**Background**
Schools and home learners want to program a real robot, not a picture of one. We sell online, and need a desktop teaching robot arm with six servos and a two-finger gripper. It ships as a kit that students build themselves. Most returns of such kits come from parcel damage, wrong assembly and wrong plugging.

**Goals**
- Turn at the base, bend at shoulder, elbow and wrist, roll the hand, and grip.
- Lift 150 g at up to 320 mm from the base axis, in short pick-and-place moves. Typical objects are wooden blocks and smooth plastic parts.
- Grip objects up to 80 mm wide.
- Turn at least 140° at each of the five arm joints.
- Let a student read the base angle in 10° steps.
- Go together, and come apart for repair, with ordinary hand tools.

**Constraints**
- 10,000 kits a year.
- Upright, the arm fits under a shelf 600 mm above the desk.
- The arm stands within a 210 mm square; the electronics may lie beside it. It may be taped or clamped down, but the desk may not be drilled.
- Total mass is at most 1.1 kg, with controller and power supply.
- Supply: 5 V, 25 W, from a plug-in adapter.
- The electronics plug onto an Arduino Uno R3 board: 68.6 x 53.3 mm, pins at 2.54 mm pitch, with 4.06 mm between pins 7 and 8 of the digital row.
- A 12 V adapter or a reversed supply, fitted by mistake, must do no harm. Nor may a blocked joint.
- Indoor use in dry rooms. The packed kit must survive parcel handling.

The designer's answer:

## What 150 g at 320 mm asks

The worst pose for the shoulder has the forearm level and the upper arm about 16° from upright. I estimate 125 g for each link with its servo, 65 g for the wrist and 80 g for the gripper.

- Elbow: 9.81 × (0.15 × 0.285 + 0.08 × 0.22 + 0.065 × 0.16 + 0.125 × 0.085) = 0.80 N·m. With the upper arm upright and the object held at the very tips, it is about 0.84 N·m.
- Shoulder: the elbow stands 35 mm forward, which brings the total to about 0.97 N·m.
- Wrist pitch: about 0.38 N·m with the object at the tips.
- Wrist roll: 0.23 kg at 15 mm off the axis is 0.03 N·m.

## Decisions

**1. A servo in every joint.** Large metal-geared servos stall at 1.2 N·m, and I rate them at two thirds of that, 0.8 N·m. Four drive base, shoulder, elbow and wrist pitch. Two small ones, 0.3 N·m at stall and 0.2 rated, drive roll and gripper. The alternative puts the elbow servo at the shoulder, with a push rod. At the ends of a 140° swing, a rod on a 15 mm lever would carry 0.8 / (0.015 × cos 70°) = 156 N, and it cannot pass dead centre. Direct drive gives the full 180°.

**2. Links of 125 mm.** The shelf would allow 165 mm: 76 + 2 × 165 + 60 + 133 = 599 mm. But then a level forearm asks more than 0.9 N·m of the elbow, against 0.84 with links of 125 mm. Downward, the fork's arch takes 33.5 mm and the servo box 46.5 mm, so 80 mm is gone before there is any waist. At 125 mm, 45 mm remains for the cable tube and the joining screws.

**3. Springs beside the shoulder.** Two extension springs hook on pegs that lie 18 mm below the shoulder axis when the arm is upright. Each pulls 6 N with the arm upright and 14 N at 80°, where the pair gives 2 × 14 × 0.018 = 0.5 N·m. That covers the payload's own 0.15 × 9.81 × 0.32 = 0.47 N·m. At 16° they give only about 0.1 N·m, so the servo still holds about 0.88 N·m there. A second shoulder servo would solve this, but it would be a seventh.

**4. The turret stands on a track, not on the servo.** The base servo hangs output down, and its case turns with the turret. The load pose presses 0.97 / 0.055 = 18 N on the front of a track of 55.5 mm outer radius, and the servo's shaft holds the turret down with about 10 N. With friction of 0.2 that costs 18 × 0.2 × 0.055 = 0.2 N·m, well within 0.8. The ring is acetal because the ABS turret slides on it. Its floor stands 0.6 mm off the plate and gives, so the track takes the weight. A pointer moulded on the turret passes 1 mm over the plate screws and ends 1.2 mm above the ticks. It stands at the back, because in front the leads lie across the scale.

**5. Hold the plate down instead of weighting it.** At full load about 0.56 N·m acts beyond the edge of the 184 mm plate, against 0.39 N·m behind it, so the arm tips. Even on a 210 mm plate, a twofold margin for starts and stops needs some 0.55 kg of ballast, which breaks the mass limit. The plate is 4 mm plywood with free corners for tape or clamps. The kit therefore includes two small screw clamps, which go on before the arm first moves. They weigh at most 65 g each, open 40 mm for desks up to 30 mm thick, and stand out at most 20 mm from one edge of the plate. When the arm reaches out over that edge, a twofold margin asks 2 × 0.56 − 0.39 = 0.73 N·m of them, or 49 N in all at 15 mm from the edge; their hold is to be tested at full reach to every side.

**6. Each link is two copies of one half.** A closed link would need long cores and a way to get the servo in. Two ABS halves close over servo and leads with four screws, and one mould makes all four halves. The price is a spring peg and horn rim on the forearm that do nothing there. The fork is 48 mm inside and the servo box 47 mm over its faces, so each link folds round the one before.

**7. Shoulder, elbow and wrist pitch are carried on both sides.** One cheek is screwed to the horn. At elbow and wrist the other runs on a bush over the servo's rear boss. At the shoulder it runs on a hollow acetal pivot that snaps into the idle ear. The pivot goes in after the horn's centre screw, because the driver reaches that screw through the pivot's hole.

**8. Horns in glass-filled nylon.** At stall, 1.2 N·m on a 2.8 mm radius is 430 N. Over 25 teeth, 0.3 mm deep and 3 mm long, that is 19 MPa.

**9. Geared cranks and two-prong fingers.** Two 26-tooth cranks of module 1 keep the fingers in step from one servo. Guide links steer each finger, so that it turns only about 18° between shut and open. Parallel links would keep the fingers parallel, but then tip and root would meet a thin piece together; here the tips meet first. A 1.7 mm prong gives to the object and a 4.4 mm one behind it takes the force. Silicone tube with a 1 mm wall is drawn over the thin prong, because bare nylon lets smooth plastic slip. It ends short of the root, where the open fingers have only 82 mm between them. The gripper's frame, cranks, links and fingers are PA6.

**10. Electronics that forgive.** The shield has a fused inlet, reverse-polarity and soft-start transistors, and a fuse for each servo. The servo rail is held off above 5.8 V. These protective parts are in the circuit list, but not in the model yet. Sensor sockets have 2 mm pitch and shrouds, so a servo plug at 2.54 mm does not fit them. The six servo sockets are alike, so leads can still be swapped among them and must be numbered.

**11. Leads near the axes.** The leads of wrist and gripper run through the forearm's 14 mm tube. With the elbow's lead they follow the upper arm's face, loop on the shoulder axis, and leave through the 3 mm gap between the base servo and the wall of its well, below the arm's sweep. The shoulder's own lead goes round the back of the dome.

## Making 10,000 kits

The kit has 22 moulded pieces of twelve shapes, or 220,000 pieces a year. Filament printing would take hours a kit and leave layers that split at screws and snaps. Moulding asks for draft and even walls, mostly 2.2 mm.

- **Turret, wrist, link halves, shoulder mount:** ABS, with slides for side openings.
- **Base ring, shoulder pivot:** acetal.
- **Horns:** PA6-GF30. **Gripper pieces:** PA6.
- **Plate:** laser cut and engraved; insert holes drilled in a jig.
- **Springs:** 0.8 mm music wire, coiled and zinc plated.
- **Shield:** FR4 board, assembled and soldered.
- **Bought:** servos, small horns, bushes, silicone tube, screws, inserts, screw clamps, sockets, controller and adapter.

## Building and repairing it

1. Centre all servos. One spline tooth is 14.4° on the large servos and 18° on the small ones, so a wrong start shows.
2. Screw the base horn to the ring, and the ring to the plate.
3. Screw the shoulder servo to its mount, and the mount and base servo into the turret.
4. Close the upper arm over the elbow servo, set it between the ears, drive the centre screw and snap in the pivot.
5. With the arm upright, hook the springs from below; each is drawn 5 mm onto its post.
6. Set the turret on the ring, its pointer as near to 90 as the spline allows, and drive its centre screw through the plate.
7. Add forearm, wrist and gripper, draw the silicone tubes over the thin prongs, then add shield and plugs.
8. Clamp the plate to the desk before the arm first moves.

A push from inside the fork frees the pivot. Changing the shoulder servo means lifting the turret and taking out the upper arm and the base servo first.

## Check against the brief

- **150 g at 320 mm: missed in part.** The elbow needs up to 0.84 N·m and the shoulder 0.88 N·m, over the rated 0.8 but under the 1.2 N·m stall; heating in short moves is to be tested. Grip is the tighter limit. Rated torque gives 0.1 / 0.044 = 2.3 N a finger on thin objects and 1.9 N on wide ones. Between bare nylon prongs, smooth plastic at a friction of 0.25 would hold only to about 95 to 115 g, and wood at 0.35 to about 130 to 160 g; hence the silicone tubes. With them too, 150 g takes a friction of 0.15 × 9.81 / (2 × 1.9) = 0.39 merely to hang still, so the grip is to be tested in moves. If elbow or shoulder overheats, it needs a stronger servo, at a cost in mass and current.
- **80 mm objects:** met; 88 mm between the rubber faces at the tips, 82 mm at the prongs' bare roots.
- **140° a joint:** met; shoulder 160°, the others 180°.
- **10° scale:** met; the plate has a tick every 10° and a number every 30°, from 0 to 180, so students need not sight along the arm and count. The pointer reads 90 with the arm straight ahead. Its tip is 1.2 mm wide, where the ticks are 72.6 × π / 18 = 12.7 mm apart.
- **600 mm shelf:** met; 76 + 250 + 60 + 133 = 519 mm.
- **210 mm square, undrilled desk:** met; 184 mm, or 204 mm with the clamps, but the plate must be held to reach out.
- **1.1 kg:** to be weighed with the clamps and the fully fitted shield; 793 g for the arm, 165 g for boards and adapter and at most 130 g for the clamps make 1088 g. If the kit weighs more than 1.1 kg, clamps or mouldings must become lighter.
- **5 V, 25 W:** met, with a limit: the adapter gives 5 V × 5 A = 25 W; six servos starting together ask for more, and the adapter then holds them back.
- **Controller fit:** met; the shield is 68.58 × 53.34 mm with pins at 2.54 mm, and 45.72 − 41.66 = 4.06 mm between pins 7 and 8.
- **Wrong or reversed supply, blocked joint:** to be tested. Before release, each servo's stall current must also be set against its fuse, 1.1 A for the large and 0.75 A for the small ones, to show that it trips before the motor overheats.
- **Hand tools:** met; all screws have a cross recess, the M3 lock nuts take a 5.5 mm spanner, and the pivot pushes out by hand.
- **Dry rooms:** met; the joints have no seals.
- **Parcel handling:** not shown; the packaging must still be designed, and the packed kit then drop-tested.

There are no brakes, so a raised arm sinks when the power is cut.

The screw clamps come in the box and are not in the model.

design.py (build123d, millimetres) builds the pieces and their assembly, and ends with product, the parts list, where each made piece names the folder of its shop programs. Its other words: bodies: what moves as one, the first standing still; joins: how the copies of a body hold; joints: a tree, each at 0 in the pose drawn; loops: pins that close a linkage; couples: gears, screws, belts and cables; springs: their two ends; cables: drawn only; order: each copy with the way it comes from, and how far; show: about six seconds of the product at work; stands: false if it is held, hung or bolted down; mounted: what a wall, door or bench holds; yearly: how many are made in a year; spec: the ratings, loads, sizes and flows of such a product; drives: what moves each axis; tools: tool points with their payload. Part 1 of 2:

FILE: design.py
"""Six-servo desktop teaching arm with a two-finger gripper."""

from functools import cache
from math import acos, atan2, cos, degrees, hypot, radians, sin, tan

from build123d import *


# Axes; links lean from upright toward +x
PLATE_T = 4
SHOULDER_Z = PLATE_T + 72
LINK = 125
ROLL_X = 60
UPPER_LEAN, FORE_LEAN, WRIST_LEAN, ROLL, CRANK_ANGLE = 80, -6, -79, 5, 52
SHOULDER_SWING, SERVO_SWING = 80, 90  # the turret's dome keeps the shoulder short of its servo's travel
CRANK_SHUT, CRANK_OPEN = -4, 58  # the rubber faces meet at 3 deg and the prongs then bend back; open they are 88 mm apart at the tips

# Mouldings and their screws
WALL, DRAFT, LEAST_DRAFT, SHUT_OFF, BLADE_DRAFT = 2.2, 1, 0.6, 2.2, 3
CORNER_R, ROOT_R = 1, 0.6  # inside corners between walls, and at the roots of ribs
SCREW_D, PILOT_D, SCREW_HOLE, PILOT_DEPTH, SMALL_PILOT = 2.2, 1.7, 2.5, 6.5, 5.6
M3_HOLE = 3.2
SERVO_PLAY, KEY_PLAY = 0.25, 0.1  # round a servo's case, and at the ribs that take its torque

# Servos: z runs from the back of the case along the output, the long end lies toward -x
LARGE = dict(length=42, width=20.5, axis=10.25, top=37.5, collar=39.5, tip=44.5, ear=28, ear_t=2.5, ears=54, holes=(48, 10), hole_d=3.4, spline=5.9, teeth=25, thread=3, lead_z=6.5)
SMALL = dict(length=31.3, width=16.5, axis=8, top=27.6, collar=28.6, tip=31.6, ear=19.5, ear_t=2, ears=41, holes=(36.5, 7.5), hole_d=2.5, spline=4.8, teeth=20, thread=2.5, lead_z=3.5)
SPLINE_DEPTH, THREAD_DEPTH = 0.3, 7
GROMMET_W, GROMMET_T, GROMMET_H, LEAD_T = 4.2, 3.6, 1, 1.3
BOSS_D, BOSS_H, BOSS_COLLAR_D, BOSS_COLLAR_H = 5, 4.7, 12, 1.5
WASHER_T, WIDE_WASHER_T = 0.5, 0.8

# Horns
HORN_R, HORN_FLAT, HORN_H, HORN_BOSS_H, HORN_PLATE, HORN_FLOOR = 10.2, 8.85, 4.9, 4.5, 2, 1.5
HORN_PCD, HORN_GRIP = 16, 2.5
HORN_FACE = LARGE["tip"] + HORN_FLOOR
SEAT_HALF, SEAT_NOSE = 9, 11.5
ARM_HUB_R, ARM_TIP_R, ARM_REACH, ARM_T, ARM_HORN_H = 3.8, 2, 14, 1.8, 4.2
ARM_FACE = SMALL["tip"] + 1.5
CENTRE_HOLE, BUSH_D, POCKET_PLAY = 7.6, 7.3, 0.1

# Plate and base ring
PLATE, SCALE_R, TICK_STEP, TICK, LONG_TICK, LINE_W, BURN = 184, 74.5, 10, (71, 78.5), (68, 80), 0.6, 0.3
NUMBER_R, DIGIT_W, DIGIT_H, DIGIT_STEP = 85, 2.6, 5, 4
RING_R, RING_T, LUGS, LUG_R, LUG_CIRCLE = 57.5, 3, 6, 7, 123
GLIDE_W, GLIDE_R = 4.5, 56.6
INSERT_D, INSERT_HOLE, DRIVER_HOLE = 4.68, 4.6, 8
TRACK_R, FLOOR_LIFT = 55.5, 0.6
RIM_R, RIM_Z, HUB_R, HUB_Z, DECK_T = 53.5, 13, 16, 12.5, 2.5

# Turret
SKIRT_Z, DOME_Z, DOME_R, DOME_H = 8.5, 5, 56.2, 70
LEDGE_Z, HUMP_HALF, WELL_HALF, GAP_X = 44.5, 20.6, 13.3, (-14, 16.5)
GROOVE_X, GROOVE_Z, GROOVE_DEPTH = 29.3, 24, 2.5
EAR_R, EAR_CONE_R, EAR_CONE, EAR_FACE, EAR_EDGE = 26, 55.2, 1.5, 31.5, 3
BASE_SERVO_Z = HUB_Z + HORN_FACE
WELL_Z = BASE_SERVO_Z - LARGE["ear"] + DECK_T
PIVOT_D, PIVOT_MOUTH = 15.5, 52.5
HANGER_HOLE, NECK_D, BARB, BARB_RAMP, LANCE_W, LANCE_ROOT, SLIT = 11.15, 11, 0.55, 0.6, 2.9, 30, 1
HANGER_Y, PIVOT_TIP, CUP_FLOOR, CUP_WALL = (37.5, 40), 22.5, 41.6, 1.3
MOUNT_Z, MOUNT_T, MOUNT_HALF, MOUNT_SCREWS = WELL_Z + 2.8, 2.5, 13.7, ((9.2, 23.6), (-9.2, 23.6))

# Shoulder springs: each pulls 6 N with the arm upright and 14 N at the end of its swing, where the pair takes 0.5 N m
SPRING_D, SPRING_WIRE, SPRING_COILS, SPRING_Y = 7, 0.8, 37, 31.75
SPRING_TENSION = 3.5  # N, wound into the closed coils
HOOK_NECK, HOOK_LIP, HOOK_GROOVE, ANCHOR_Z = 3.8, 5, 1.1, 15.5  # both loops lie in grooves of these sizes
SPRING_WAY_HALF, SPRING_WAY_Y = 11.3, (27.6, 35.9)  # the room that a spring swings in at the deck

# Links: x from the fork's axis to the servo's, z along both from the seam
LINK_HALF, CHEEK_R, FORK_IN, FORK_OUT, CHANNEL_Z = 17.5, 25, 24, 28, 25.5
ARCH = ((20.5, FORK_IN), (29.5, 14), (33.5, 0))
ARCH_BACK = ((23.3, FORK_OUT), (31.8, 15.5), (35.9, WALL))
WAIST_Z, BOX_X, BOX_Z, BOX_END, BOX_CORNER = 14.5, 78.5, 23.5, 144, 11
FLANGE_T, TUBE_R, SLOT_X, SLOT_Z = 2, 9, 80, 6.5
JOIN_X, JOIN_Y, DOWEL_X, DOWEL_D = (41, 72), 11.8, 56.5, 2.4
PAD_RIM, PAD_H, PEG_X, PEG_D, PEG_TOP = 2, 1.5, -18, 5.2, SPRING_Y + HOOK_GROOVE / 2
KEY_RIBS = (6, -27)  # from the servo's axis
LEAD_WINDOW = (6.8, 11.5, 20.5)
LINK_SERVO_Z = CHANNEL_Z - HORN_FACE
SHOULDER_SERVO_Y = FORK_OUT + HORN_FACE

# Wrist: x from the pitch axis along the roll axis, z along the pitch axis
WRIST_END, WRIST_HALF, WRIST_OUT, WRIST_PAD, WRIST_R, WRIST_FLAT, WRIST_EDGE = 59, 17, 27.5, 28.5, 24, 22.8, 0.8
TRAY_HALF, TRAY_END, GUSSET_X = 13.7, -28.8, 21
ROLL_SERVO_X = ROLL_X - 1.2 - SMALL["collar"]
TRAY_X = ROLL_SERVO_X + SMALL["ear"] + SMALL["ear_t"]

# Gripper: x along the roll axis, z square to the fingers' plane
FLANGE_R, FLANGE_X = 21, (1.5, 5)
MID_Z, FRAME_T, FINGER_T, PIVOT_PLAY = 6, 4, 5, 0.2
SLEEVE_D, END_PLAY = 5.4, 0.15  # the lock nuts tighten on moulded sleeves, and the eyes turn on these
SLEEVE_L, HALF_SLEEVE, EYE_HOLE = FINGER_T + END_PLAY, (FINGER_T + PIVOT_PLAY) / 2, SLEEVE_D + PIVOT_PLAY
MODULE, TEETH, BACKLASH, GEAR_T = 1, 26, 0.2, 4
PIVOT_X, GEAR_Y, GUIDE_Y = 34, MODULE * TEETH / 2, 33.5
CRANK, GUIDE, FINGER_TAIL = 30, 31, (-6, 25.5)
EYE_R, EYE_T, BAR_W, BAR_T, KNUCKLE_R = 4.7, 4.6, 7, 3, 5.3
GRIP_SERVO_Z = -20.4
LEVER_Z = MID_Z + SLEEVE_L / 2
CRANK_ROOF = 1.7

# Shield and controller, in the Uno's outline
BOARD_T, PITCH, SENSOR_PITCH = 1.6, 2.54, 2
BOARD_OUTLINE = ((0, 0), (66.04, 0), (66.04, 2.54), (68.58, 5.08), (68.58, 37.85), (66.04, 40.39), (66.04, 51.82), (64.52, 53.34), (0, 53.34))
BOARD_HOLES = ((13.97, 2.54), (15.24, 50.8), (66.04, 7.62), (66.04, 35.56))
HEADERS = ((18.796, 50.8, 10), (45.72, 50.8, 8), (27.94, 2.54, 8), (50.8, 2.54, 6))
SOCKET_X = [18 + 7 * k for k in range(6)]
SERVO_ROW, SENSOR_ROW, PORT_X, JACK_AT = 40.5, 12.5, 60.3, (11, 27)
JACK_PINS = ((0, 0, 90), (-6, 0, 90), (-3, -4.7, 0))
SWITCH_AT = (62, 27)
CONTROLLER_Z, HEADER_H, SHIELD_Z, HOLDER_T = 2, 8.5, 14.8, 1.8
STACK_AT, STACK_TURN = (203, 122), 140
ADAPTER_AT, ADAPTER_TURN, ADAPTER = (262, 165), 50, (78, 47, 33)

BOTTOM = (Align.CENTER, Align.CENTER, Align.MIN)
TOP = (Align.CENTER, Align.CENTER, Align.MAX)


def lean(height, angle=DRAFT):
    return height * tan(radians(angle))


def polar(radius, angle):
    return radius * cos(radians(angle)), radius * sin(radians(angle))


def outline(points, plane=Plane.XY):
    """A closed outline through corners (u, v) or (u, v, radius)."""
    clockwise = sum(a[0] * b[1] - a[1] * b[0] for a, b in zip(points, [*points[1:], points[0]])) < 0
    with BuildSketch(plane) as shape:
        Polygon(*[p[:2] for p in (points[::-1] if clockwise else points)], align=None)
        for u, v, radius in (p for p in points if len(p) == 3):
            fillet(shape.vertices().sort_by_distance((u, v, 0))[0], radius)
    return shape.sketch


def both_sides(points):
    """The corners given for +v, and their mirror images."""
    return [*points, *((p[0], -p[1], *p[2:]) for p in reversed(points) if p[1])]


def border(faces):
    """The edges round a patch of faces."""
    edges = [edge for face in faces for edge in face.edges()]
    return [edge for edge in edges if edges.count(edge) == 1]


def ridges(room):
    """The sharp outer edges of a room, which are the inside corners of the walls round it."""
    normals = {}
    for face in room.faces():
        for edge in face.edges():
            normals.setdefault(edge, []).append(face.normal_at(edge @ 0.5))
    return [edge for edge, n in normals.items() if n[0].get_angle(n[-1]) > 30 and not room.is_inside(edge @ 0.5 + (n[0] - n[-1]) * 0.1)]


def horn_seat(grow=0, back=None):
    """Corners of the five-sided seat that keys a horn; with back it is a channel that long."""
    half = SEAT_HALF + grow
    rear = (-half, half, 1 + grow) if back is None else (-back, half + lean(back))
    return both_sides([rear, (6 + grow / 2, half, 1 + grow), (SEAT_NOSE + 1.2 * grow, 0, 1 + grow)])


def teardrop(hub, tip, reach, plane=Plane.XY):
    slant = degrees(acos((hub - tip) / reach))
    (x0, y0), (x1, y1) = polar(hub, slant), polar(tip, slant)
    with BuildSketch(plane) as shape:
        with BuildLine():
            ThreePointArc((x0, y0), (-hub, 0), (x0, -y0))
            Line((x0, -y0), (reach + x1, -y1))
            ThreePointArc((reach + x1, -y1), (reach + tip, 0), (reach + x1, y1))
            Line((reach + x1, y1), (x0, y0))
        make_face()
    return shape.sketch


def spline(servo, z):
    """The serrated output of a servo: 25 teeth on 5.9 mm, or 20 on 4.8 mm; a horn pushes on without play."""
    return outline([polar(servo["spline"] / 2 - SPLINE_DEPTH * (k % 2), 180 * k / servo["teeth"]) for k in range(2 * servo["teeth"])], Plane.XY.offset(z))


def case_middle(servo):
    return servo["axis"] - servo["length"] / 2


def ear_holes(servo):
    along, across = servo["holes"]
    return [(case_middle(servo) + i * along / 2, j * across / 2) for i in (1, -1) for j in (1, -1)]


def servo_window(servo, plane, side_play=SERVO_PLAY, notch=False):
    """With a notch, the grommet and the lead folded over it can pass"""
    with BuildSketch(plane) as window:
        with Locations((case_middle(servo), 0)):
            RectangleRounded(servo["length"] + 2 * SERVO_PLAY, servo["width"] + 2 * side_play, 0.6)
        if notch:
            with Locations((servo["axis"], 0)):
                RectangleRounded(2 * (GROMMET_H + LEAD_T + SERVO_PLAY), GROMMET_W + 2 * SERVO_PLAY, 0.6)
    return window.sketch


def pilots(points, plane, depth=PILOT_DEPTH, draft=LEAST_DRAFT):
    """Cored holes for the thread-forming screws."""
    mouth = PILOT_D / 2 + lean(PILOT_DEPTH / 2, draft)
    with BuildPart(plane) as holes:
        with Locations(*points):
            Cone(mouth, mouth - lean(depth, draft), depth, align=BOTTOM)
    return holes.part


HORN_HOLES = [polar(HORN_PCD / 2, 45 + 90 * k) for k in range(4)]
LUG_HOLES = [polar(LUG_CIRCLE / 2, 360 * k / LUGS) for k in range(LUGS)]


# Base


# Strokes of the burnt digits, placed in halves of a digit's width and height; those at x = 0 lie flat
STROKES = {"a": (0, 1), "b": (1, 0.5), "c": (1, -0.5), "d": (0, -1), "e": (-1, -0.5), "f": (-1, 0.5), "g": (0, 0)}
DIGITS = ("abcdef", "bc", "abdeg", "abcdg", "bcfg", "acdfg", "acdefg", "abc", "abcdefg", "abcdfg")


def scale_marks():
    with BuildSketch(Plane.XY.offset(PLATE_T)) as marks:
        Circle(SCALE_R + LINE_W / 2)
        Circle(SCALE_R - LINE_W / 2, mode=Mode.SUBTRACT)
        for angle in range(0, 360, TICK_STEP):
            inner, outer = TICK if angle % 30 else LONG_TICK
            with Locations(polar((inner + outer) / 2, angle)):
                Rectangle(outer - inner, LINE_W, rotation=angle)
        for value in range(0, 181, 30):  # the turret's pointer is at the back, and reads 90 with the arm straight ahead
            for k, digit in enumerate(str(value)):
                middle = Rot(0, 0, value + 90) * Pos(NUMBER_R, 0) * Rot(0, 0, 90) * Pos((k - (len(str(value)) - 1) / 2) * DIGIT_STEP, 0)
                for x, y in [STROKES[s] for s in DIGITS[int(digit)]]:
                    with Locations(middle * Pos(x * DIGIT_W / 2, y * DIGIT_H / 2)):
                        Rectangle(*((LINE_W, DIGIT_H / 2 + LINE_W) if x else (DIGIT_W + LINE_W, LINE_W)))
    return marks.sketch


def make_plate():
    with BuildPart() as plate:
        Box(PLATE, PLATE, PLATE_T, align=BOTTOM)
        extrude(scale_marks(), amount=BURN, dir=(0, 0, -1), mode=Mode.SUBTRACT)
        with Locations(*LUG_HOLES):
            Hole(INSERT_HOLE / 2)
        Hole(DRIVER_HOLE / 2)  # for the base servo's centre screw
    return plate.part


def make_base_ring():
    top = PLATE_T + RING_T
    with BuildPart() as ring:
        with BuildSketch(Plane.XY.offset(PLATE_T)) as foot:
            Circle(RING_R)
            with Locations(*LUG_HOLES):
                Circle(LUG_R)
            fillet([v for v in foot.vertices() if abs(hypot(v.X, v.Y) - RING_R) < 0.01], 3)
        extrude(amount=RING_T, taper=2)
        fillet(ring.edges().group_by(Axis.Z)[-1], 1)
        with Locations((0, 0, PLATE_T)):
            Cylinder(TRACK_R - 0.5, RING_T, align=BOTTOM, mode=Mode.SUBTRACT)
        # The turret's skirt runs on the track and round the rim; the floor stands clear of the plate and gives, so that the track takes the load
        lifted, floor, under = PLATE_T + FLOOR_LIFT, PLATE_T + FLOOR_LIFT + 2, HUB_Z - HORN_GRIP
        underside = [(HUB_R - 2, lifted), (RIM_R - 1.1, lifted), (RIM_R - 0.9, floor - 0.4), (RIM_R + 0.5, floor - 0.4), (RIM_R + 0.7, PLATE_T), (TRACK_R + 0.1, PLATE_T)]
        track = [(TRACK_R, SKIRT_Z, 0.3), (RIM_R, SKIRT_Z), (RIM_R - 0.2, RIM_Z - 0.5), (RIM_R - 0.7, RIM_Z), (RIM_R - 2.4, RIM_Z), (RIM_R - 2.6, floor, 1)]
        hub = [(HUB_R, floor, 1), (HUB_R - 0.3, HUB_Z, 1), (CENTRE_HOLE / 2, HUB_Z), (CENTRE_HOLE / 2, under), (HUB_R - 2.3, under, 0.6)]
        revolve(outline(underside + track + hub, Plane.XZ), Axis.Z)
        with BuildSketch(Plane.XY.offset(top - 0.4)):  # pads under the skirt's edge, between the lugs
            with PolarLocations(GLIDE_R - 1, LUGS, 180 / LUGS):
                Rectangle(2, GLIDE_W)
        extrude(amount=SKIRT_Z - PIVOT_PLAY - top + 0.4, taper=DRAFT)
        with BuildSketch(Plane.XY.offset(floor)):
            with PolarLocations((HUB_R + RIM_R - 3) / 2, LUGS):
                Rectangle(RIM_R - HUB_R - 1, 1.5)
        extrude(amount=4, taper=DRAFT)
        extrude(outline(horn_seat(1.6), Plane.XY.offset(HUB_Z)), amount=PAD_H)
        extrude(outline(horn_seat(), Plane.XY.offset(HUB_Z)), amount=PAD_H, mode=Mode.SUBTRACT)
        with Locations(*HORN_HOLES):
            Hole(SCREW_HOLE / 2)
        with Locations(*LUG_HOLES):
            Hole(3.4 / 2)
    return ring.part


def ear_face(z):
    return EAR_FACE + lean(z - LEDGE_Z, SHUT_OFF)


def turret_ear(wall):
    """The ear on the +y side, or with a wall the room in it, which is open toward the arm."""
    radius, low, high = EAR_R - wall, SKIRT_Z + 0.5, SHOULDER_Z + EAR_R + 5
    x, z = polar(radius, DRAFT)
    foot = x + lean(SHOULDER_Z + z - low)
    with BuildPart() as ear:
        with BuildSketch(Plane.XZ):
            with BuildLine():
                ThreePointArc((x, SHOULDER_Z + z), (0, SHOULDER_Z + radius), (-x, SHOULDER_Z + z))
                Polyline((-x, SHOULDER_Z + z), (-foot, low), (foot, low), (x, SHOULDER_Z + z))
            make_face()
        extrude(amount=DOME_R + 5, dir=(0, 1, 0))
        with Locations((0, 0, low - 1)):
            Cone(EAR_CONE_R - wall, EAR_CONE_R - wall - lean(high - low, EAR_CONE), high - low, align=BOTTOM, mode=Mode.INTERSECT)
        fillet([e for e in ear.faces().filter_by(GeomType.CONE)[0].edges() if e.center().Z > low + 1], EAR_EDGE - wall)
        inside = [(ear_face(0), 0), (ear_face(high), high)] if not wall else [(ear_face(WELL_Z) - 0.8, 0), (ear_face(WELL_Z) - 0.3, high)]
        extrude(outline([(-1, 0), *inside, (-1, high)], Plane.YZ), amount=DOME_R, both=True, mode=Mode.SUBTRACT)
    return ear.part


def dome(inset, low):
    with BuildPart() as part:
        with BuildSketch(Plane.YZ):
            with Locations((0, DOME_Z)):
                Ellipse(DOME_R - inset, DOME_H - inset)
            with Locations((0, low)):
                Rectangle(2 * DOME_R, 2 * DOME_H, align=Align.MIN, mode=Mode.INTERSECT)
        revolve(axis=Axis.Z)
    return part.part


def ear_grooves(wall):
    """The grooves that part the dome from the flanks of the ears."""
    edge, low = GROOVE_X + wall, GROOVE_Z - wall
    with BuildPart() as grooves:
        for side in (1, -1):
            section = [(EAR_R - 6, low), (edge, low), (edge + lean(LEDGE_Z + 1 - low, 2), LEDGE_Z + 1), (EAR_R - 6, LEDGE_Z + 1)]
            for end in (1, -1):
                extrude(outline([(side * x, z) for x, z in section], Plane.XZ.offset(-end * (HUMP_HALF + 1))), amount=DOME_R, dir=(0, end, 0))
        add(dome(wall + GROOVE_DEPTH, SKIRT_Z), mode=Mode.SUBTRACT)
    return grooves.part


@cache
def turret_body(wall=0):
    """The turret's outer shape, or with a wall the room under it."""
    high, floor, bend = DOME_Z + DOME_H + 5, WELL_Z - (DECK_T if wall else 0), CORNER_R + wall
    with BuildPart() as body:
        add(dome(wall, SKIRT_Z - wall))
        for side in (1, -1):  # ledges that the cheeks of the upper arm swing over
            hump = HUMP_HALF - wall
            extrude(outline([(side * hump, LEDGE_Z - wall, bend), (side * high, LEDGE_Z - wall), (side * high, high), (side * (hump - lean(high - LEDGE_Z)), high)], Plane.YZ), amount=high, both=True, mode=Mode.SUBTRACT)
        well, spread = WELL_HALF + wall, lean(high - floor, 0.7)
        extrude(outline([(-well, floor, bend), (well, floor, bend), (well + spread, high), (-well - spread, high)], Plane.YZ), amount=high, dir=(-1, 0, 0), mode=Mode.SUBTRACT)
        rear, front, spread = GAP_X[0] - wall, GAP_X[1] + wall, lean(high - floor, SHUT_OFF)
        extrude(outline([(rear, floor, bend), (front, floor, bend), (front + spread, high), (rear - spread, high)], Plane.XZ), amount=ear_face(LEDGE_Z) + 2, both=True, mode=Mode.SUBTRACT)
        if not wall:  # blends along the humps and the ledges
            flats = [f for f in body.faces().filter_by(GeomType.PLANE) if abs(f.normal_at().X) < 0.5 and f.center().Z > LEDGE_Z - 5]
            fillet([e for f in flats for e in f.edges() if e in body.faces().filter_by(GeomType.REVOLUTION).edges()], 1.5)
        add(ear_grooves(wall), mode=Mode.SUBTRACT)
        if wall == WALL:  # the corners under the dome
            ends = body.faces().filter_by(Axis.Y).edges()
            fillet([e for e in ridges(body.part) if e.center().Z > SKIRT_Z and e not in ends], CORNER_R)
        ear = turret_ear(wall)
        add(ear)
        add(ear, rotation=(0, 0, 180))
    return body.part


SHOULDER_SEAT = Plane((0, SHOULDER_SERVO_Y - LARGE["ear"], SHOULDER_Z), x_dir=(0, 0, 1), z_dir=(0, 1, 0))
MOUNT_FACE = SHOULDER_SEAT.offset(-LARGE["ear_t"])
MOUNT_TOP = SHOULDER_Z + case_middle(LARGE) + LARGE["ears"] / 2
PIVOT_PLANE = Plane((0, 0, SHOULDER_Z), x_dir=(1, 0, 0), z_dir=(0, -1, 0))


def turret_servo_opening():
    return extrude(servo_window(LARGE, MOUNT_FACE.offset(-0.5), KEY_PLAY, notch=True), amount=40, taper=-LEAST_DRAFT)


def turret_pivot_opening():
    with BuildPart() as opening:
        with Locations(PIVOT_PLANE.offset(HANGER_Y[0] - 0.2)):
            Cylinder(HANGER_HOLE / 2, 10, align=BOTTOM)
        with Locations(PIVOT_PLANE.offset(HANGER_Y[1])):
            Cone(PIVOT_D / 2 - 0.1, PIVOT_D / 2 + 0.4, 40, align=BOTTOM)
    return opening.part


def turret_mount_pilots():
    return pilots(MOUNT_SCREWS, Plane((0, 0, MOUNT_Z), x_dir=(-1, 0, 0), z_dir=(0, 0, -1)), MOUNT_Z - WELL_Z + DECK_T)


def turret_lead_notch():
    with BuildPart() as notch:
        with Locations((GAP_X[1] + 0.5, 0, DOME_Z + DOME_H - 10)):
            Cone(5, 5.5, 12, align=BOTTOM)
    return notch.part


def turret_ribs():
    """Two ribs that key the shoulder servo's case and stop its mount, and the pivot's hanger"""
    top, low = SHOULDER_Z + EAR_R, LEDGE_Z + 1
    with BuildPart() as ribs:
        with BuildSketch(Plane.XY.offset(top)):
            with Locations(*[(side * (LARGE["width"] / 2 + 0.7), MOUNT_FACE.origin.Y - lean(top - MOUNT_TOP, LEAST_DRAFT)) for side in (1, -1)]):
                Rectangle(2.7, 15, align=(Align.CENTER, Align.MIN))
        extrude(amount=top - low, dir=(0, 0, -1), taper=LEAST_DRAFT)
        with BuildSketch(Plane.XY.offset(top)):
            with Locations((0, -sum(HANGER_Y) / 2)):
                Rectangle(HANGER_HOLE + 9, HANGER_Y[1] - HANGER_Y[0] + lean(2 * EAR_R, LEAST_DRAFT) - 0.1)
        extrude(amount=EAR_R + HANGER_HOLE / 2 + 6, dir=(0, 0, -1), taper=LEAST_DRAFT)
        with BuildSketch(Plane.XY.offset(top)):
            with Locations((0, -HANGER_Y[0] - 1)):
                Rectangle(1.9, 20, align=(Align.CENTER, Align.MAX))
        extrude(amount=EAR_R - PIVOT_D / 2 - 1, dir=(0, 0, -1), taper=LEAST_DRAFT)
        fillet([e for e in ribs.edges(Select.NEW) if e.length > EAR_R / 2], ROOT_R)
        add(turret_body(WALL / 2), mode=Mode.INTERSECT)
    return ribs.part


def turret_pointer():
    """Reaches from the skirt over the plate screws and down to the ticks, at the back, where its swing meets no leads"""
    over, low, tip = PLATE_T + RING_T + 3.4, PLATE_T + 1.2, TICK[0] + 1.6
    with BuildPart() as pointer:
        extrude(outline(both_sides([(-54.7, 3.5), (-tip, 0.6)]), Plane.XY.offset(PLATE_T)), amount=10, taper=DRAFT)
        side = [(-54, SKIRT_Z + 0.5), (-58, over), (-66, over, 1), (-70.6, low), (-73.3, low), (-66.9, over + 2, 3), (-54, over + 2)]
        extrude(outline(side, Plane.XZ), amount=5, both=True, mode=Mode.INTERSECT)
    return pointer.part


def spring_way():
    """The notch in the deck's edge, and the room below it, in which the spring on the +y side swings."""
    near, wide, narrow = SPRING_WAY_Y[0], SPRING_WAY_HALF - 1.2, SPRING_D / 2 + 1
    foot, far = SPRING_Y + 1.5, SPRING_Y + 1.5 + lean(4.5, 3)  # the mould's halves shut at 3 deg round the end of the post
    with BuildPart() as way:
        extrude(outline([(near, WELL_Z), (near + lean(WELL_Z - ANCHOR_Z), ANCHOR_Z), (foot, ANCHOR_Z), (far, ANCHOR_Z + 4.5), (far, WELL_Z)], Plane.YZ), amount=wide, both=True)
        extrude(outline([(-wide, WELL_Z), (-narrow, ANCHOR_Z), (narrow, ANCHOR_Z), (wide, WELL_Z)], Plane.XZ), amount=DOME_R, dir=(0, 1, 0), mode=Mode.INTERSECT)
    return way.part


def spring_anchor():
    """A ribbed bracket under the deck with a grooved post for the spring's lower loop, on the +y side"""
    top, low, face = WELL_Z - 1, ANCHOR_Z - HOOK_LIP / 2 - 1.5, SPRING_WAY_Y[0]
    shift, groove = lean(top - low, LEAST_DRAFT), (SPRING_Y - HOOK_GROOVE / 2, SPRING_Y + HOOK_GROOVE / 2)
    with BuildPart() as anchor:
        extrude(outline([(face - 1.7, top), (face + 0.6, top), (face + 0.6 - shift, low), (face - 1.7 + shift, low)], Plane.YZ), amount=20, both=True)
        extrude(outline([(-15.5, top), (-15.5, top - 3), (-6, low), (6, low), (15.5, top - 3), (15.5, top)], Plane.XZ), amount=DOME_R, dir=(0, 1, 0), mode=Mode.INTERSECT)
        add(spring_way(), mode=Mode.SUBTRACT)
        with BuildSketch(Plane.XY.offset(top)):
            with Locations((0, face - 1)):
                Rectangle(1.9, 14, align=(Align.CENTER, Align.MAX))
        rib = extrude(amount=top - low, dir=(0, 0, -1), taper=LEAST_DRAFT, mode=Mode.PRIVATE)
        add(rib & extrude(outline([(face - 15, top), (face - 4, low), (face, low), (face, top)], Plane.YZ), amount=2, both=True, mode=Mode.PRIVATE))
        fillet([e for e in anchor.edges(Select.NEW) if e.length > (top - low) / 2], ROOT_R)
        post = [(0, face - 1), (HOOK_LIP / 2, face - 1), (HOOK_LIP / 2, groove[0] - 0.2), (HOOK_NECK / 2, groove[0]), (HOOK_NECK / 2, groove[1]),
                (HOOK_LIP / 2, groove[1] + 0.1), (HOOK_LIP / 2, groove[1] + 0.6), (HOOK_LIP / 2 - 0.3, groove[1] + 0.9), (0, groove[1] + 0.9)]
        revolve(outline(post, Plane.XY.offset(ANCHOR_Z)), Axis((0, 0, ANCHOR_Z), (0, 1, 0)))
    return anchor.part


@cache
def make_turret():
    seat = WELL_Z - DECK_T
    with BuildPart() as turret:
        add(turret_body())
        add(turret_body(WALL), mode=Mode.SUBTRACT)
        add(turret_ribs())
        fillet(turret.edges(Select.NEW), ROOT_R)
        with BuildSketch(Plane.XY.offset(WELL_Z)):  # bosses for the base servo
            with Locations(*ear_holes(LARGE)):
                Circle(2.3)
        extrude(amount=MOUNT_Z - WELL_Z - PIVOT_PLAY, taper=DRAFT)
        with Locations(*[(x, y, WELL_Z) for x, y in MOUNT_SCREWS]):  # bosses and rails for the shoulder mount
            Cone(2.5, 2.5 - lean(MOUNT_Z - WELL_Z), MOUNT_Z - WELL_Z, align=BOTTOM)
        with BuildSketch(Plane.XY.offset(WELL_Z)):
            with Locations(*[(side * (MOUNT_HALF - 1), MOUNT_SCREWS[0][1] - 3) for side in (1, -1)]):
                Rectangle(3, 9.4, align=(Align.CENTER, Align.MIN))
        extrude(amount=MOUNT_Z - WELL_Z, taper=DRAFT)
        for turn in (0, 180):
            add(spring_way(), rotation=(0, 0, turn), mode=Mode.SUBTRACT)
            add(spring_anchor(), rotation=(0, 0, turn))
            fillet([e for e in turret.edges(Select.NEW) if abs(e.center().Y) < SPRING_WAY_Y[0] - 1], ROOT_R)
        add(turret_mount_pilots(), mode=Mode.SUBTRACT)
        add(pilots(ear_holes(LARGE), Plane.XY.offset(seat)), mode=Mode.SUBTRACT)
        extrude(servo_window(LARGE, Plane.XY.offset(seat), notch=True), amount=DECK_T, mode=Mode.SUBTRACT)
        add([turret_lead_notch(), turret_servo_opening(), turret_pivot_opening()], mode=Mode.SUBTRACT)
        add(turret_pointer())
    return turret.part


def mount_pilots():
    return pilots(ear_holes(LARGE), Plane(MOUNT_FACE.origin, x_dir=(0, 0, 1), z_dir=(0, -1, 0)))


def make_shoulder_mount():
    """Takes the shoulder servo's four ear screws on the bench, then slides on the turret's rails to its stop and is screwed down"""
    face, toe = MOUNT_FACE.origin.Y, MOUNT_SCREWS[0][1] - 3.5
    back, low = face - MOUNT_T, MOUNT_Z - 1
    foot = MOUNT_Z + MOUNT_T + lean(back - MOUNT_SCREWS[0][1], LEAST_DRAFT)
    with BuildPart() as mount:
        for side in (1, -1):  # a foot and its flange
            section = [(6.6, low), (MOUNT_HALF, low), (MOUNT_HALF, MOUNT_TOP - 3), (MOUNT_HALF - 1.9, MOUNT_TOP - 3), (MOUNT_HALF - 1.9, foot), (6.6, foot)]
            extrude(outline([(side * x, z) for x, z in section], Plane.XZ.offset(-back)), amount=back - toe, taper=LEAST_DRAFT)
        extrude(outline([(back, low), (toe, low), (toe, foot + 1.5), (SPRING_Y + 1.5, foot + 2, 2), (back - 4, MOUNT_Z + 14, 4), (back - 2, MOUNT_TOP), (back, MOUNT_TOP)], Plane.YZ), amount=MOUNT_HALF + 1, both=True, mode=Mode.INTERSECT)
        extrude(outline([(-MOUNT_HALF, low), (MOUNT_HALF, low), (MOUNT_HALF, MOUNT_TOP, 2.5), (-MOUNT_HALF, MOUNT_TOP, 2.5)], Plane.XZ.offset(-face)), amount=MOUNT_T)
        with BuildSketch(MOUNT_FACE.offset(-MOUNT_T)):
            with Locations(*ear_holes(LARGE)):
                Circle(2.3)
        extrude(amount=MOUNT_T - PILOT_DEPTH, taper=DRAFT)
        split(bisect_by=Plane.XY.offset(MOUNT_Z))
        extrude(servo_window(LARGE, MOUNT_FACE), amount=-MOUNT_T, mode=Mode.SUBTRACT)
        add(mount_pilots(), mode=Mode.SUBTRACT)
        add(mount_sole_holes(), mode=Mode.SUBTRACT)
    return mount.part


def mount_sole_holes():
    """The holes for its two screws, and the way for the spring."""
    near, far = SPRING_WAY_Y
    with BuildPart() as holes:
        with BuildSketch(Plane.XY.offset(MOUNT_Z)):
            with Locations(*MOUNT_SCREWS):
                Circle(SCREW_HOLE / 2)
            with Locations((0, (near + far) / 2)):
                RectangleRounded(2 * SPRING_WAY_HALF, far - near, 3)
        extrude(amount=MOUNT_T + 0.2)
    return holes.part


CUP_FLOOR_R = PIVOT_D / 2 - CUP_WALL - lean(PIVOT_MOUTH - CUP_FLOOR, LEAST_DRAFT)


def pivot_windows():
    """The two windows that the pivot's snap lances stand in. They widen toward the mouth on all sides, where the mould's halves shut."""
    height = CUP_FLOOR - LANCE_ROOT
    with BuildPart() as windows:
        with BuildSketch(Plane.XY.offset(LANCE_ROOT)):
            Rectangle(PIVOT_D, LANCE_W + 2 * SLIT)
        extrude(amount=height, taper=-BLADE_DRAFT)
        with Locations((0, 0, LANCE_ROOT)):
            Cone(CUP_FLOOR_R - lean(height, BLADE_DRAFT), CUP_FLOOR_R, height, align=BOTTOM, mode=Mode.INTERSECT)
    return windows.part


def pivot_slits(top=HANGER_Y[0]):
    """What frees the two tapered lances, which end at top: a slit beside each, and the room behind each barb."""
    with BuildPart() as slits:
        add(pivot_windows())
        with BuildSketch(Plane.XY.offset(LANCE_ROOT)):
            Rectangle(PIVOT_D, LANCE_W)
        extrude(amount=top - LANCE_ROOT, taper=BLADE_DRAFT, mode=Mode.SUBTRACT)
    return slits.part


def make_shoulder_pivot():
    """Hollow stub axle in the idle ear, z outward from the middle of the arm. Its tip stands into the fork, and a push there frees the sloped barbs"""
    tip, step, neck, cup = PIVOT_TIP, FORK_OUT + PIVOT_PLAY, NECK_D / 2, PIVOT_D / 2
    seat, catch, crest = HANGER_Y[1], HANGER_Y[0], HANGER_Y[0] - BARB_RAMP
    with BuildPart() as pivot:
        revolve(outline([(neck - 0.5, crest - 2.8), (neck + BARB - 0.01, crest - 0.4), (neck + BARB, crest), (neck - 0.05, catch), (neck - 0.5, catch)], Plane.XZ), Axis.Z)
        Box(PIVOT_D, LANCE_W + SLIT, 2 * seat, mode=Mode.INTERSECT)
        revolve(outline([(1.8, tip), (BUSH_D / 2 - 0.4, tip), (BUSH_D / 2 - 0.03, tip + 0.4), (BUSH_D / 2, step), (neck - 0.5, step), (neck - 0.11, step + 0.4), (neck, seat),
                         (cup - 0.6, seat), (cup - 0.2, seat + 0.4), (cup, PIVOT_MOUTH), (cup - CUP_WALL, PIVOT_MOUTH, 0.8), (CUP_FLOOR_R, CUP_FLOOR),
                         (neck - 1.55, CUP_FLOOR), (neck - 1.7, LANCE_ROOT - 0.3), (1.85, LANCE_ROOT - 0.3)], Plane.XZ), Axis.Z)
        add(pivot_slits(), mode=Mode.SUBTRACT)
    return pivot.part


def spring_posts(side):
    """The middles of the two grooves that a spring hangs in: on the turret, and on the upper arm."""
    return Vector(0, side * SPRING_Y, ANCHOR_Z), (UPPER * Pos(PEG_X, 0, -side * SPRING_Y)).position


def spring_length():
    """Over both loops, as they lie round their posts."""
    low, high = spring_posts(1)
    return (high - low).length + HOOK_NECK + 2 * SPRING_WIRE


def make_spring():
    length, loop = spring_length(), SPRING_D / 2
    with BuildPart() as spring:
        with Locations((0, 0, length / 2)):
            Cylinder(SPRING_D / 2, length - HOOK_NECK - 2 * SPRING_WIRE - PEG_D - 2 * KEY_PLAY)
            Hole(SPRING_D / 2 - SPRING_WIRE)
        with BuildSketch(Plane.XZ):
            with Locations((0, loop), (0, length - loop)):
                Circle(SPRING_D / 2)
                Circle(SPRING_D / 2 - SPRING_WIRE, mode=Mode.SUBTRACT)
        extrude(amount=SPRING_WIRE / 2, both=True)
    return spring.part


# Links


def link_plan(inset=0):
    """Outline of a link on its seam; with an inset, of the room in its servo box."""
    half, end = LINK_HALF - inset, (BOX_END - inset, LINK_HALF - inset, BOX_CORNER - inset)
    if inset:
        return outline(both_sides([(BOX_X + 0.5, half, 1.5), end]))
    x = -(CHEEK_R**2 - half**2) ** 0.5
    with BuildSketch() as plan:
        add(outline(both_sides([(x, half), end])))
        Circle(CHEEK_R)
        Rectangle(3 * LINK, 2 * half, mode=Mode.INTERSECT)
        fillet([v for v in plan.vertices() if abs(v.X - x) < 0.01], 8)
    return plan.sketch


def link_underside(reach=0):
    """Side view of what is cut from under a half: the fork's gap, and the cable slot along the box."""
    with BuildSketch(Plane.XZ) as side:
        with BuildLine():
            ThreePointArc(*ARCH)
            Polyline(ARCH[2], (SLOT_X, 0), (SLOT_X + 1.5, SLOT_Z - 2.5), (SLOT_X + 4, SLOT_Z), (BOX_END + 5 + reach, SLOT_Z), (BOX_END + 5 + reach, -5 - reach),
                     (-CHEEK_R - 5 - reach, -5 - reach), (-CHEEK_R - 5 - reach, FORK_IN), ARCH[0])
        make_face()
    return side.sketch


def link_trough():
    """The open trough between the flanges at the waist, round the cable tube."""
    with BuildPart() as trough:
        with BuildSketch(Plane.XZ):
            with BuildLine():
                ThreePointArc(*ARCH_BACK)
                Polyline(ARCH_BACK[2], (BOX_X - 2, WALL), (BOX_X - 1.4, FORK_OUT + 1), (ARCH_BACK[0][0], FORK_OUT + 1), ARCH_BACK[0])
            make_face()
        extrude(amount=LINK_HALF, both=True)
        half = LINK_HALF - FLANGE_T - 0.4
        extrude(outline([(-half, 0), (half, 0), (half + lean(30, LEAST_DRAFT), 30), (-half - lean(30, LEAST_DRAFT), 30)], Plane.YZ), amount=LINK, dir=(1, 0, 0), mode=Mode.INTERSECT)
        Cylinder(TUBE_R, 2 * LINK, rotation=(0, 90, 0), mode=Mode.SUBTRACT)
        fillet([e for e in trough.edges() if e.center().Z < FORK_OUT], CORNER_R)
    return trough.part


def link_room():
    """The room in the servo box, less the four seats for the servo's ears and the four ribs, which between them locate its case."""
    roof, seat = BOX_Z - WALL, LINK_SERVO_Z + LARGE["ear"] + LARGE["ear_t"]
    reach, flank, foot = (LARGE["holes"][0] - LARGE["length"]) / 2 - KEY_PLAY, LARGE["width"] / 2 + KEY_PLAY, SLOT_Z + 2
    with BuildPart() as room:
        extrude(link_plan(WALL), amount=roof, taper=LEAST_DRAFT)
        fillet(room.edges().group_by(Axis.Z)[-1], CORNER_R)
        for x, y in ear_holes(LARGE):
            near, far = (LINK + x - reach, BOX_END) if x > 0 else (LINK + x + reach, LINK + x - 2.3)
            with BuildSketch(Plane.XY.offset(roof)):
                with Locations(((near + far) / 2, y)):
                    RectangleRounded(abs(far - near), 4.3, 1.5)
            extrude(amount=roof - seat, dir=(0, 0, -1), taper=LEAST_DRAFT, mode=Mode.SUBTRACT)
        with BuildSketch(Plane.XY.offset(roof)):
            with Locations(*[(LINK + x, side * (flank + LINK_HALF) / 2) for x in KEY_RIBS for side in (1, -1)]):
                Rectangle(1.4, LINK_HALF - flank)
        extrude(amount=roof - foot, dir=(0, 0, -1), taper=LEAST_DRAFT, mode=Mode.SUBTRACT)
        for x in KEY_RIBS:  # their lead-ins
            extrude(outline([(-flank - 1, foot), (flank + 1, foot), (flank, foot + 2), (-flank, foot + 2)], Plane.YZ.offset(LINK + x)), amount=1, both=True)
        add(pilots([(LINK + x, y) for x, y in ear_holes(LARGE)], Plane.XY.offset(seat)))
        with Locations(((ARCH[1][0] + SLOT_X) / 2, 0, 0)):
            Cylinder(TUBE_R - 2, SLOT_X - ARCH[1][0], rotation=(0, 90, 0))
    return room.part


def link_lead_window():
    width, low, high = LEAD_WINDOW
    with BuildPart() as window:
        with BuildSketch(Plane.YZ.offset(BOX_END + 1)):
            with Locations((0, (low + high) / 2)):
                Rectangle(width, high - low)
        extrude(amount=-4.5, taper=DRAFT)
    return window.part


def link_inner_recesses():
    """The horn's channel and the pilot holes of the bosses"""
    with BuildPart() as recesses:
        extrude(outline(horn_seat(back=CHEEK_R + 2), Plane.XY.offset(FORK_IN)), amount=CHANNEL_Z - FORK_IN, dir=(0, 0, 1))
        add(pilots([(x, -JOIN_Y) for x in JOIN_X], Plane.XY))
    return recesses.part


@cache
def make_link_half():
    """Two of these, turned half round about x, make a link."""
    with BuildPart() as half:
        extrude(link_plan(), amount=FORK_OUT, taper=LEAST_DRAFT)
        crest = [(-40, -1), (160, -1), (160, BOX_Z), (BOX_X - 1, BOX_Z, 3), (70.5, WAIST_Z, 5), (44, WAIST_Z, 6), (37, FORK_OUT, 12), (-40, FORK_OUT)]
        extrude(outline(crest, Plane.XZ), amount=LINK_HALF + 1, both=True, mode=Mode.INTERSECT)
        fillet(border([f for f in half.faces() if f.normal_at().Z > 0.1]), 0.9)
        extrude(link_underside(), amount=LINK_HALF + 1, both=True, mode=Mode.SUBTRACT)
        add([link_trough(), link_room(), link_lead_window()], mode=Mode.SUBTRACT)
        extrude(servo_window(LARGE, Plane((LINK, 0, BOX_Z - WALL))), amount=WALL, mode=Mode.SUBTRACT)
        # Rim that keys the shoulder horn, and the stepped peg for a spring, whose groove a screw's head closes
        extrude(outline(horn_seat(PAD_RIM), Plane.XY.offset(FORK_OUT)), amount=PAD_H, dir=(0, 0, 1))
        fillet(half.edges().group_by(Axis.Z)[-1], 0.7)
        extrude(outline(horn_seat(), Plane.XY.offset(FORK_OUT)), amount=PAD_H, dir=(0, 0, 1), mode=Mode.SUBTRACT)
        with Locations((PEG_X, 0, FORK_OUT)):
            Cone(PEG_D / 2, HOOK_LIP / 2, PEG_TOP - HOOK_GROOVE - FORK_OUT, align=BOTTOM)
            Cylinder(HOOK_NECK / 2, PEG_TOP - FORK_OUT, align=BOTTOM)
        add(pilots([(0, 0)], Plane((PEG_X, 0, PEG_TOP), z_dir=(0, 0, -1)), PEG_TOP - CHANNEL_Z), mode=Mode.SUBTRACT)
        # Bosses and a dowel on one side of the tube meet holes on the other
        for x in JOIN_X:
            with Locations((x, -JOIN_Y, WALL)):
                Cone(2.05, 1.95, 6.3, align=BOTTOM)
            fillet(half.edges().filter_by(GeomType.CIRCLE).sort_by_distance((x, -JOIN_Y, WALL + 6.3))[0], 1.2)
        with Locations((DOWEL_X, -JOIN_Y, 0)):
            Cylinder(DOWEL_D / 2 - 0.1, 1.8, align=TOP)
        chamfer(half.edges().group_by(Axis.Z)[0], 0.4)
        add(link_inner_recesses(), mode=Mode.SUBTRACT)
        with Locations((DOWEL_X, JOIN_Y)):
            Hole(DOWEL_D / 2)
        with Locations(*HORN_HOLES, *[(x, JOIN_Y) for x in JOIN_X]):
            Hole(SCREW_HOLE / 2)
        Hole(CENTRE_HOLE / 2)
    return half.part


def make_horn():
    """Keyed horn of the large servos: its face on z = 0, its hub below"""
    with BuildPart() as horn:
        with BuildSketch():
            add(outline(horn_seat(HORN_FLAT - SEAT_HALF)))
            Circle(HORN_R, mode=Mode.INTERSECT)
        extrude(amount=HORN_PLATE, dir=(0, 0, -1))
        with BuildSketch(Plane.XY.offset(-HORN_PLATE)):
            Circle(4.6)
            for angle in (45, 135):
                Rectangle(HORN_PCD, 1.6, rotation=angle)
        extrude(amount=HORN_H - HORN_PLATE, dir=(0, 0, -1))
        with Locations(*[(x, y, -HORN_PLATE) for x, y in HORN_HOLES]):
            Cylinder(2.15, HORN_BOSS_H - HORN_PLATE, align=TOP)
        extrude(spline(LARGE, -HORN_FLOOR), amount=HORN_H, dir=(0, 0, -1), mode=Mode.SUBTRACT)
        with Locations((0, 0, -HORN_H)):
            Cone(LARGE["spline"] / 2 + 0.05, LARGE["spline"] / 2 - 0.35, 0.4, align=BOTTOM, mode=Mode.SUBTRACT)
        Hole(M3_HOLE / 2)
        with Locations(*HORN_HOLES):
            Hole(PILOT_D / 2)
    return horn.part


# Wrist


def wrist_room():
    """The room between the cheeks, open toward -x, and to both sides as far as the gussets."""
    start, front = -WRIST_R - 1, WRIST_END - 2.4
    mouth, gusset = FORK_IN + 0.3, FORK_IN + 0.3 - lean(GUSSET_X - start, LEAST_DRAFT)
    with BuildPart() as room:
        extrude(outline(both_sides([(start, mouth), (GUSSET_X, gusset), (TRAY_X, TRAY_HALF + 1.5)]), Plane.XZ), amount=40, both=True)
        for side in (1, -1):
            with BuildSketch(Plane.YZ.offset(GUSSET_X - 2)):
                with Locations((0, side * (gusset + 0.02 + TRAY_HALF - 0.4) / 2)):
                    Rectangle(2 * (WRIST_HALF - 2.1), gusset + 0.02 - TRAY_HALF + 0.4)
            extrude(amount=front - GUSSET_X + 2, taper=LEAST_DRAFT)
        # Channels in which the horn and the servo's rear boss slide home
        for side, channel in ((1, horn_seat(back=-start)), (-1, both_sides([(start, 3.4), (3, 3, 2.5)]))):
            floor = Plane.XY.offset(side * (CHANNEL_Z + 0.07)).rotated((0, side * LEAST_DRAFT, 0))
            extrude(outline(channel, floor), amount=3, dir=(0, 0, -side))
    return room.part


def wrist_holes():
    with BuildPart() as holes:
        with Locations((0, 0, CHANNEL_Z - 0.5)):
            Cylinder(CENTRE_HOLE / 2, 4, align=BOTTOM)
            with Locations(*HORN_HOLES):
                Cylinder(SCREW_HOLE / 2, 4, align=BOTTOM)
        with Locations(*[(x, y, CHANNEL_Z + HORN_GRIP) for x, y in HORN_HOLES]):  # seats of the screw heads
            Cylinder(2.25, 1, align=BOTTOM)
        with Locations((0, 0, -FORK_IN + 0.5)):
            Cylinder(CENTRE_HOLE / 2, 6, align=TOP)
    return holes.part


TRAY_PLANE = Plane((TRAY_X, 0, 0), x_dir=(0, 1, 0), z_dir=(1, 0, 0))
WRIST_PARTING = -((WRIST_R**2 - WRIST_FLAT**2) ** 0.5)


@cache
def make_wrist():
    with BuildPart() as wrist:
        with BuildSketch() as cheek:
            add(outline(both_sides([(WRIST_PARTING, WRIST_FLAT), (9, WRIST_FLAT - 0.2, 6), (17, WRIST_HALF + 0.5, 8), (WRIST_END, WRIST_HALF)])))
            with BuildLine():
                ThreePointArc((WRIST_PARTING, WRIST_FLAT), (-WRIST_R, 0), (WRIST_PARTING, -WRIST_FLAT))
                Line((WRIST_PARTING, -WRIST_FLAT), (WRIST_PARTING, WRIST_FLAT))
            make_face()
        extrude(amount=WRIST_OUT, both=True)
        fillet(wrist.edges().group_by(Axis.Z)[0] + wrist.edges().group_by(Axis.Z)[-1], WRIST_EDGE)
        with BuildSketch(Plane.XY.offset(WRIST_OUT)):  # pad over the horn's channel
            add(outline(both_sides([(-WRIST_R, 11.5), (9, 11, 1), (16, 0, 1)])))
            Circle(WRIST_R - WRIST_EDGE - 0.1, mode=Mode.INTERSECT)
        extrude(amount=WRIST_PAD - WRIST_OUT, dir=(0, 0, 1))
        fillet(wrist.edges().group_by(Axis.Z)[-1], 0.5)
        with Locations((0, 0, -WRIST_OUT)):
            Cylinder(5, FORK_OUT - WRIST_OUT, align=TOP)
        add(wrist_room(), mode=Mode.SUBTRACT)
        # Tray for the roll servo, which stands out on one side
        with BuildSketch(TRAY_PLANE):
            with Locations((TRAY_END, 0)):
                RectangleRounded(-TRAY_END - WRIST_HALF + 2.5, 2 * TRAY_HALF - 0.4, 1, align=(Align.MIN, Align.CENTER))
        extrude(amount=WRIST_END - TRAY_X, taper=DRAFT)
        with BuildSketch(TRAY_PLANE.offset(WRIST_END - TRAY_X)):
            with Locations((TRAY_END - 2, 0)):
                Rectangle(WRIST_HALF - WALL - TRAY_END + 2, 2 * (TRAY_HALF - WALL), align=(Align.MIN, Align.CENTER))
        extrude(amount=-(WRIST_END - TRAY_X - WALL), taper=DRAFT, mode=Mode.SUBTRACT)
        lips = [(WRIST_END + 0.2, -WRIST_HALF), (TRAY_X + WALL + 0.8, TRAY_END - 0.1), (WRIST_END + 1, TRAY_END - 0.1)]
        extrude(outline(lips), amount=TRAY_HALF + 1, both=True, mode=Mode.SUBTRACT)
        with BuildSketch(TRAY_PLANE.offset(WALL)):
            with Locations(*ear_holes(SMALL)):
                Circle(2.3)
        extrude(amount=WRIST_END - TRAY_X - WALL - 0.3, taper=DRAFT)
        add(pilots(ear_holes(SMALL), TRAY_PLANE, SMALL_PILOT), mode=Mode.SUBTRACT)
        extrude(servo_window(SMALL, TRAY_PLANE), amount=WALL, mode=Mode.SUBTRACT)
        add(wrist_holes(), mode=Mode.SUBTRACT)
    return wrist.part


# Gripper

ROLL_HORN_PLANE = Plane((ROLL_SERVO_X + ARM_FACE - ROLL_X, 0, 0), x_dir=(0, 0, -1), z_dir=(1, 0, 0))
GRIP_SEAT_Z = GRIP_SERVO_Z + SMALL["ear"] + SMALL["ear_t"]
GRIP_EAR_HOLES = [(PIVOT_X + x, GEAR_Y + y) for x, y in ear_holes(SMALL)]
FRAME_PIVOTS = ((PIVOT_X, GUIDE_Y), (PIVOT_X, -GUIDE_Y), (PIVOT_X, -GEAR_Y))


def frame_horn_pocket():
    with BuildPart() as pocket:
        extrude(teardrop(ARM_HUB_R + POCKET_PLAY, ARM_TIP_R + POCKET_PLAY, ARM_REACH, ROLL_HORN_PLANE), amount=3, dir=(-1, 0, 0))
        with Locations(ROLL_HORN_PLANE):
            Cylinder(1.4, FLANGE_X[1] - ROLL_HORN_PLANE.origin.X, align=BOTTOM)
    return pocket.part


@cache
def make_gripper_frame():
    low, wing = MID_Z - FRAME_T / 2, GUIDE_Y + KNUCKLE_R + 0.3
    back, front = FLANGE_X
    with BuildPart() as frame:
        with Locations((back, 0, 0)):
            Cylinder(FLANGE_R, front - back, rotation=(0, 90, 0), align=BOTTOM)
        with Locations((back, 0, 0)):
            Box(front - back, 2 * FLANGE_R, low, align=(Align.MIN, Align.CENTER, Align.MIN))
        extrude(outline([(back, -FLANGE_R), (front - 0.25, -FLANGE_R), (front, low), (front - 0.25, FLANGE_R), (back, FLANGE_R)], Plane.XZ), amount=FLANGE_R + 1, both=True, mode=Mode.INTERSECT)
        plan = [(back, -FLANGE_R), (7, -25, 4), (PIVOT_X + 1, -wing - 2, 6), (PIVOT_X + 7, -GUIDE_Y + 2, 5), (PIVOT_X + 4, -23, 4), (PIVOT_X + 9, -GEAR_Y, 8), (PIVOT_X + 9, -3, 3), (51, 2.5, 1.5),
                (51, 24.5, 1.5), (PIVOT_X + 7, 26, 3), (PIVOT_X + 6.5, GUIDE_Y + 1, 4), (PIVOT_X + 1, wing + 2, 6), (7, 25, 4), (back, FLANGE_R)]
        extrude(outline(plan, Plane.XY.offset(MID_Z)), amount=FRAME_T / 2, both=True)
        with Locations(*[(x, y, MID_Z) for x, y in FRAME_PIVOTS]):
            Cylinder(EYE_R, FINGER_T)
            Hole(EYE_HOLE / 2)
        with BuildSketch(Plane.XY.offset(low)):
            with Locations(*GRIP_EAR_HOLES):
                Circle(2.2)
        extrude(amount=low - GRIP_SEAT_Z, dir=(0, 0, -1))
        add(pilots(GRIP_EAR_HOLES, Plane.XY.offset(GRIP_SEAT_Z), SMALL_PILOT), mode=Mode.SUBTRACT)
        extrude(servo_window(SMALL, Plane((PIVOT_X, GEAR_Y, MID_Z))), amount=FRAME_T, both=True, mode=Mode.SUBTRACT)
        with Locations((16, -GEAR_Y, 0)):  # way for the servo's lead
            Hole(8)
        add(frame_horn_pocket(), mode=Mode.SUBTRACT)
    return frame.part


def gear_outline(phase):
    """Involute teeth of 20 degrees, each flank an arc through three of its points."""
    pitch = MODULE * TEETH / 2
    base, root, tip = pitch * cos(radians(20)), pitch - 1.25 * MODULE, pitch + MODULE
    involute = lambda r: degrees(tan(acos(base / r)) - acos(base / r))
    half = lambda r: 90 / TEETH - degrees(BACKLASH / 4 / pitch) + involute(pitch) - involute(r)
    with BuildSketch() as gear:
        with BuildLine():
            for k in range(TEETH):
                angle = (k + phase) * 360 / TEETH
                for side in (1, -1):
                    Line(polar(root, angle + side * half(base)), polar(base, angle + side * half(base)))
                    ThreePointArc(*[polar(r, angle + side * half(r)) for r in (base, pitch, tip)])
                Line(polar(tip, angle - half(tip)), polar(tip, angle + half(tip)))
                Line(polar(root, angle + half(base)), polar(root, angle + 360 / TEETH - half(base)))
        make_face()
    return gear.sketch

def sleeve(length):
    """Hangs under an eye, and passes through the piece that turns there"""
    with BuildPart() as part:
        Cylinder(SLEEVE_D / 2, length, align=TOP)
        chamfer(part.edges().group_by(Axis.Z)[0], 0.3)
    return part.part


def toothed_crank(phase):
    with BuildPart() as crank:
        extrude(gear_outline(phase), amount=GEAR_T, dir=(0, 0, 1))
        with BuildSketch():
            Rectangle(CRANK, BAR_W, align=(Align.MIN, Align.CENTER))
        extrude(amount=GEAR_T, taper=DRAFT)
        with Locations((CRANK, 0)):
            Cone(EYE_R, EYE_R - lean(EYE_T), EYE_T, align=BOTTOM)
            add(sleeve(SLEEVE_L))
            Hole(M3_HOLE / 2)
    return crank.part


def make_drive_crank():
    face = GRIP_SERVO_Z + ARM_FACE - LEVER_Z
    with BuildPart() as crank:
        add(toothed_crank(0))
        extrude(teardrop(ARM_HUB_R + 1.6, ARM_TIP_R + 1.3, ARM_REACH + 1, Plane.XY.offset(GEAR_T)), amount=face + CRANK_ROOF - GEAR_T, dir=(0, 0, 1))
        fillet(crank.edges().group_by(Axis.Z)[-1], 0.7)
        extrude(teardrop(ARM_HUB_R + POCKET_PLAY, ARM_TIP_R + POCKET_PLAY, ARM_REACH), amount=face, dir=(0, 0, 1), mode=Mode.SUBTRACT)  # pocket for the horn
        Hole(1.4)
    return crank.part


def make_idle_crank():
    with BuildPart() as crank:
        add(toothed_crank(0.5))
        Cylinder(EYE_R - 0.4, EYE_T, align=BOTTOM)
        add(sleeve(SLEEVE_L))
        Hole(M3_HOLE / 2)
    return crank.part


def make_guide_link():
    """Two face each other, and their sleeves meet inside the frame and the finger."""
    with BuildPart() as link:
        with Locations((GUIDE / 2, 0, EYE_T / 2)):
            Box(GUIDE, BAR_W, BAR_T)
        fillet(link.edges().filter_by(Axis.X), 0.6)
        with Locations((0, 0, EYE_T / 2), (GUIDE, 0, EYE_T / 2)):
            Cylinder(EYE_R, EYE_T)
        fillet([e for e in link.edges().filter_by(GeomType.CIRCLE) if e.radius == EYE_R and abs(e.center().Z - EYE_T / 2) > BAR_T / 2 + 0.1], 0.5)
        with Locations((0, 0), (GUIDE, 0)):
            add(sleeve(HALF_SLEEVE))
            Hole(M3_HOLE / 2)
    return link.part


def make_finger():
    """The crank's pivot is the origin and +y is outward: a springy prong grips, a stiff one backs it up."""
    with BuildPart() as finger:
        with BuildSketch():
            with BuildLine():
                Spline((1.5, -4.6), (9, -1.4), (17, 1.6), (27, 3.2), (45, 2.7), (66, 1.8))
                ThreePointArc((66, 1.8), (67, 2.7), (66, 3.6))
                Spline((66, 3.6), (45, 4.4), (27, 4.9), (18, 4.2))
                ThreePointArc((18, 4.2), (16, 6), (18, 8))
                Spline((18, 8), (27, 7.9), (46, 8), (66.5, 10.4))
                ThreePointArc((66.5, 10.4), (67.8, 11.9), (66.3, 13.2))
                Spline((66.3, 13.2), (46, 12.4), (28, 12.3), (17, 15), (11, 13.6), (8, 11.6))
                ThreePointArc((8, 11.6), (5.6, 11.5), (4, 13.4))
                Polyline((4, 13.4), (FINGER_TAIL[0] + 4.4, FINGER_TAIL[1] + 1.8), (FINGER_TAIL[0] - 4.6, FINGER_TAIL[1] - 1), (-4.6, -1), (1.5, -4.6))
            make_face()
            with Locations((0, 0), FINGER_TAIL):
                Circle(KNUCKLE_R)
        extrude(amount=FINGER_T / 2, both=True)
        with Locations((0, 0), FINGER_TAIL):
            Hole(EYE_HOLE / 2)
    return finger.part


def make_grip_tube():
    """Silicone tube, drawn flat over a finger's springy prong; it grips the prong's two sides"""
    length, wall, bore = 32, 0.7, (2.4, FINGER_T - CONTACT_GRIP)
    with BuildPart() as tube:
        Box(length, bore[0] + 2 * wall, bore[1] + 2 * wall)
        fillet(tube.edges().filter_by(Axis.X), 0.6)
        Box(length, *bore, mode=Mode.SUBTRACT)
    return tube.part


def four_bar(angle):
    """The finger's two pivots on the +y side, and the angles of guide link and finger, for an angle of the crank."""
    knuckle, pivot = Vector(PIVOT_X, GEAR_Y) + Vector(polar(CRANK, angle)), Vector(PIVOT_X, GUIDE_Y)
    span = knuckle - pivot
    guide = degrees(atan2(span.Y, span.X) + acos((GUIDE**2 + span.length**2 - hypot(*FINGER_TAIL) ** 2) / (2 * GUIDE * span.length)))
    tail = pivot + Vector(polar(GUIDE, guide))
    return knuckle, tail, guide, degrees(atan2(tail.Y - knuckle.Y, tail.X - knuckle.X) - atan2(FINGER_TAIL[1], FINGER_TAIL[0]))
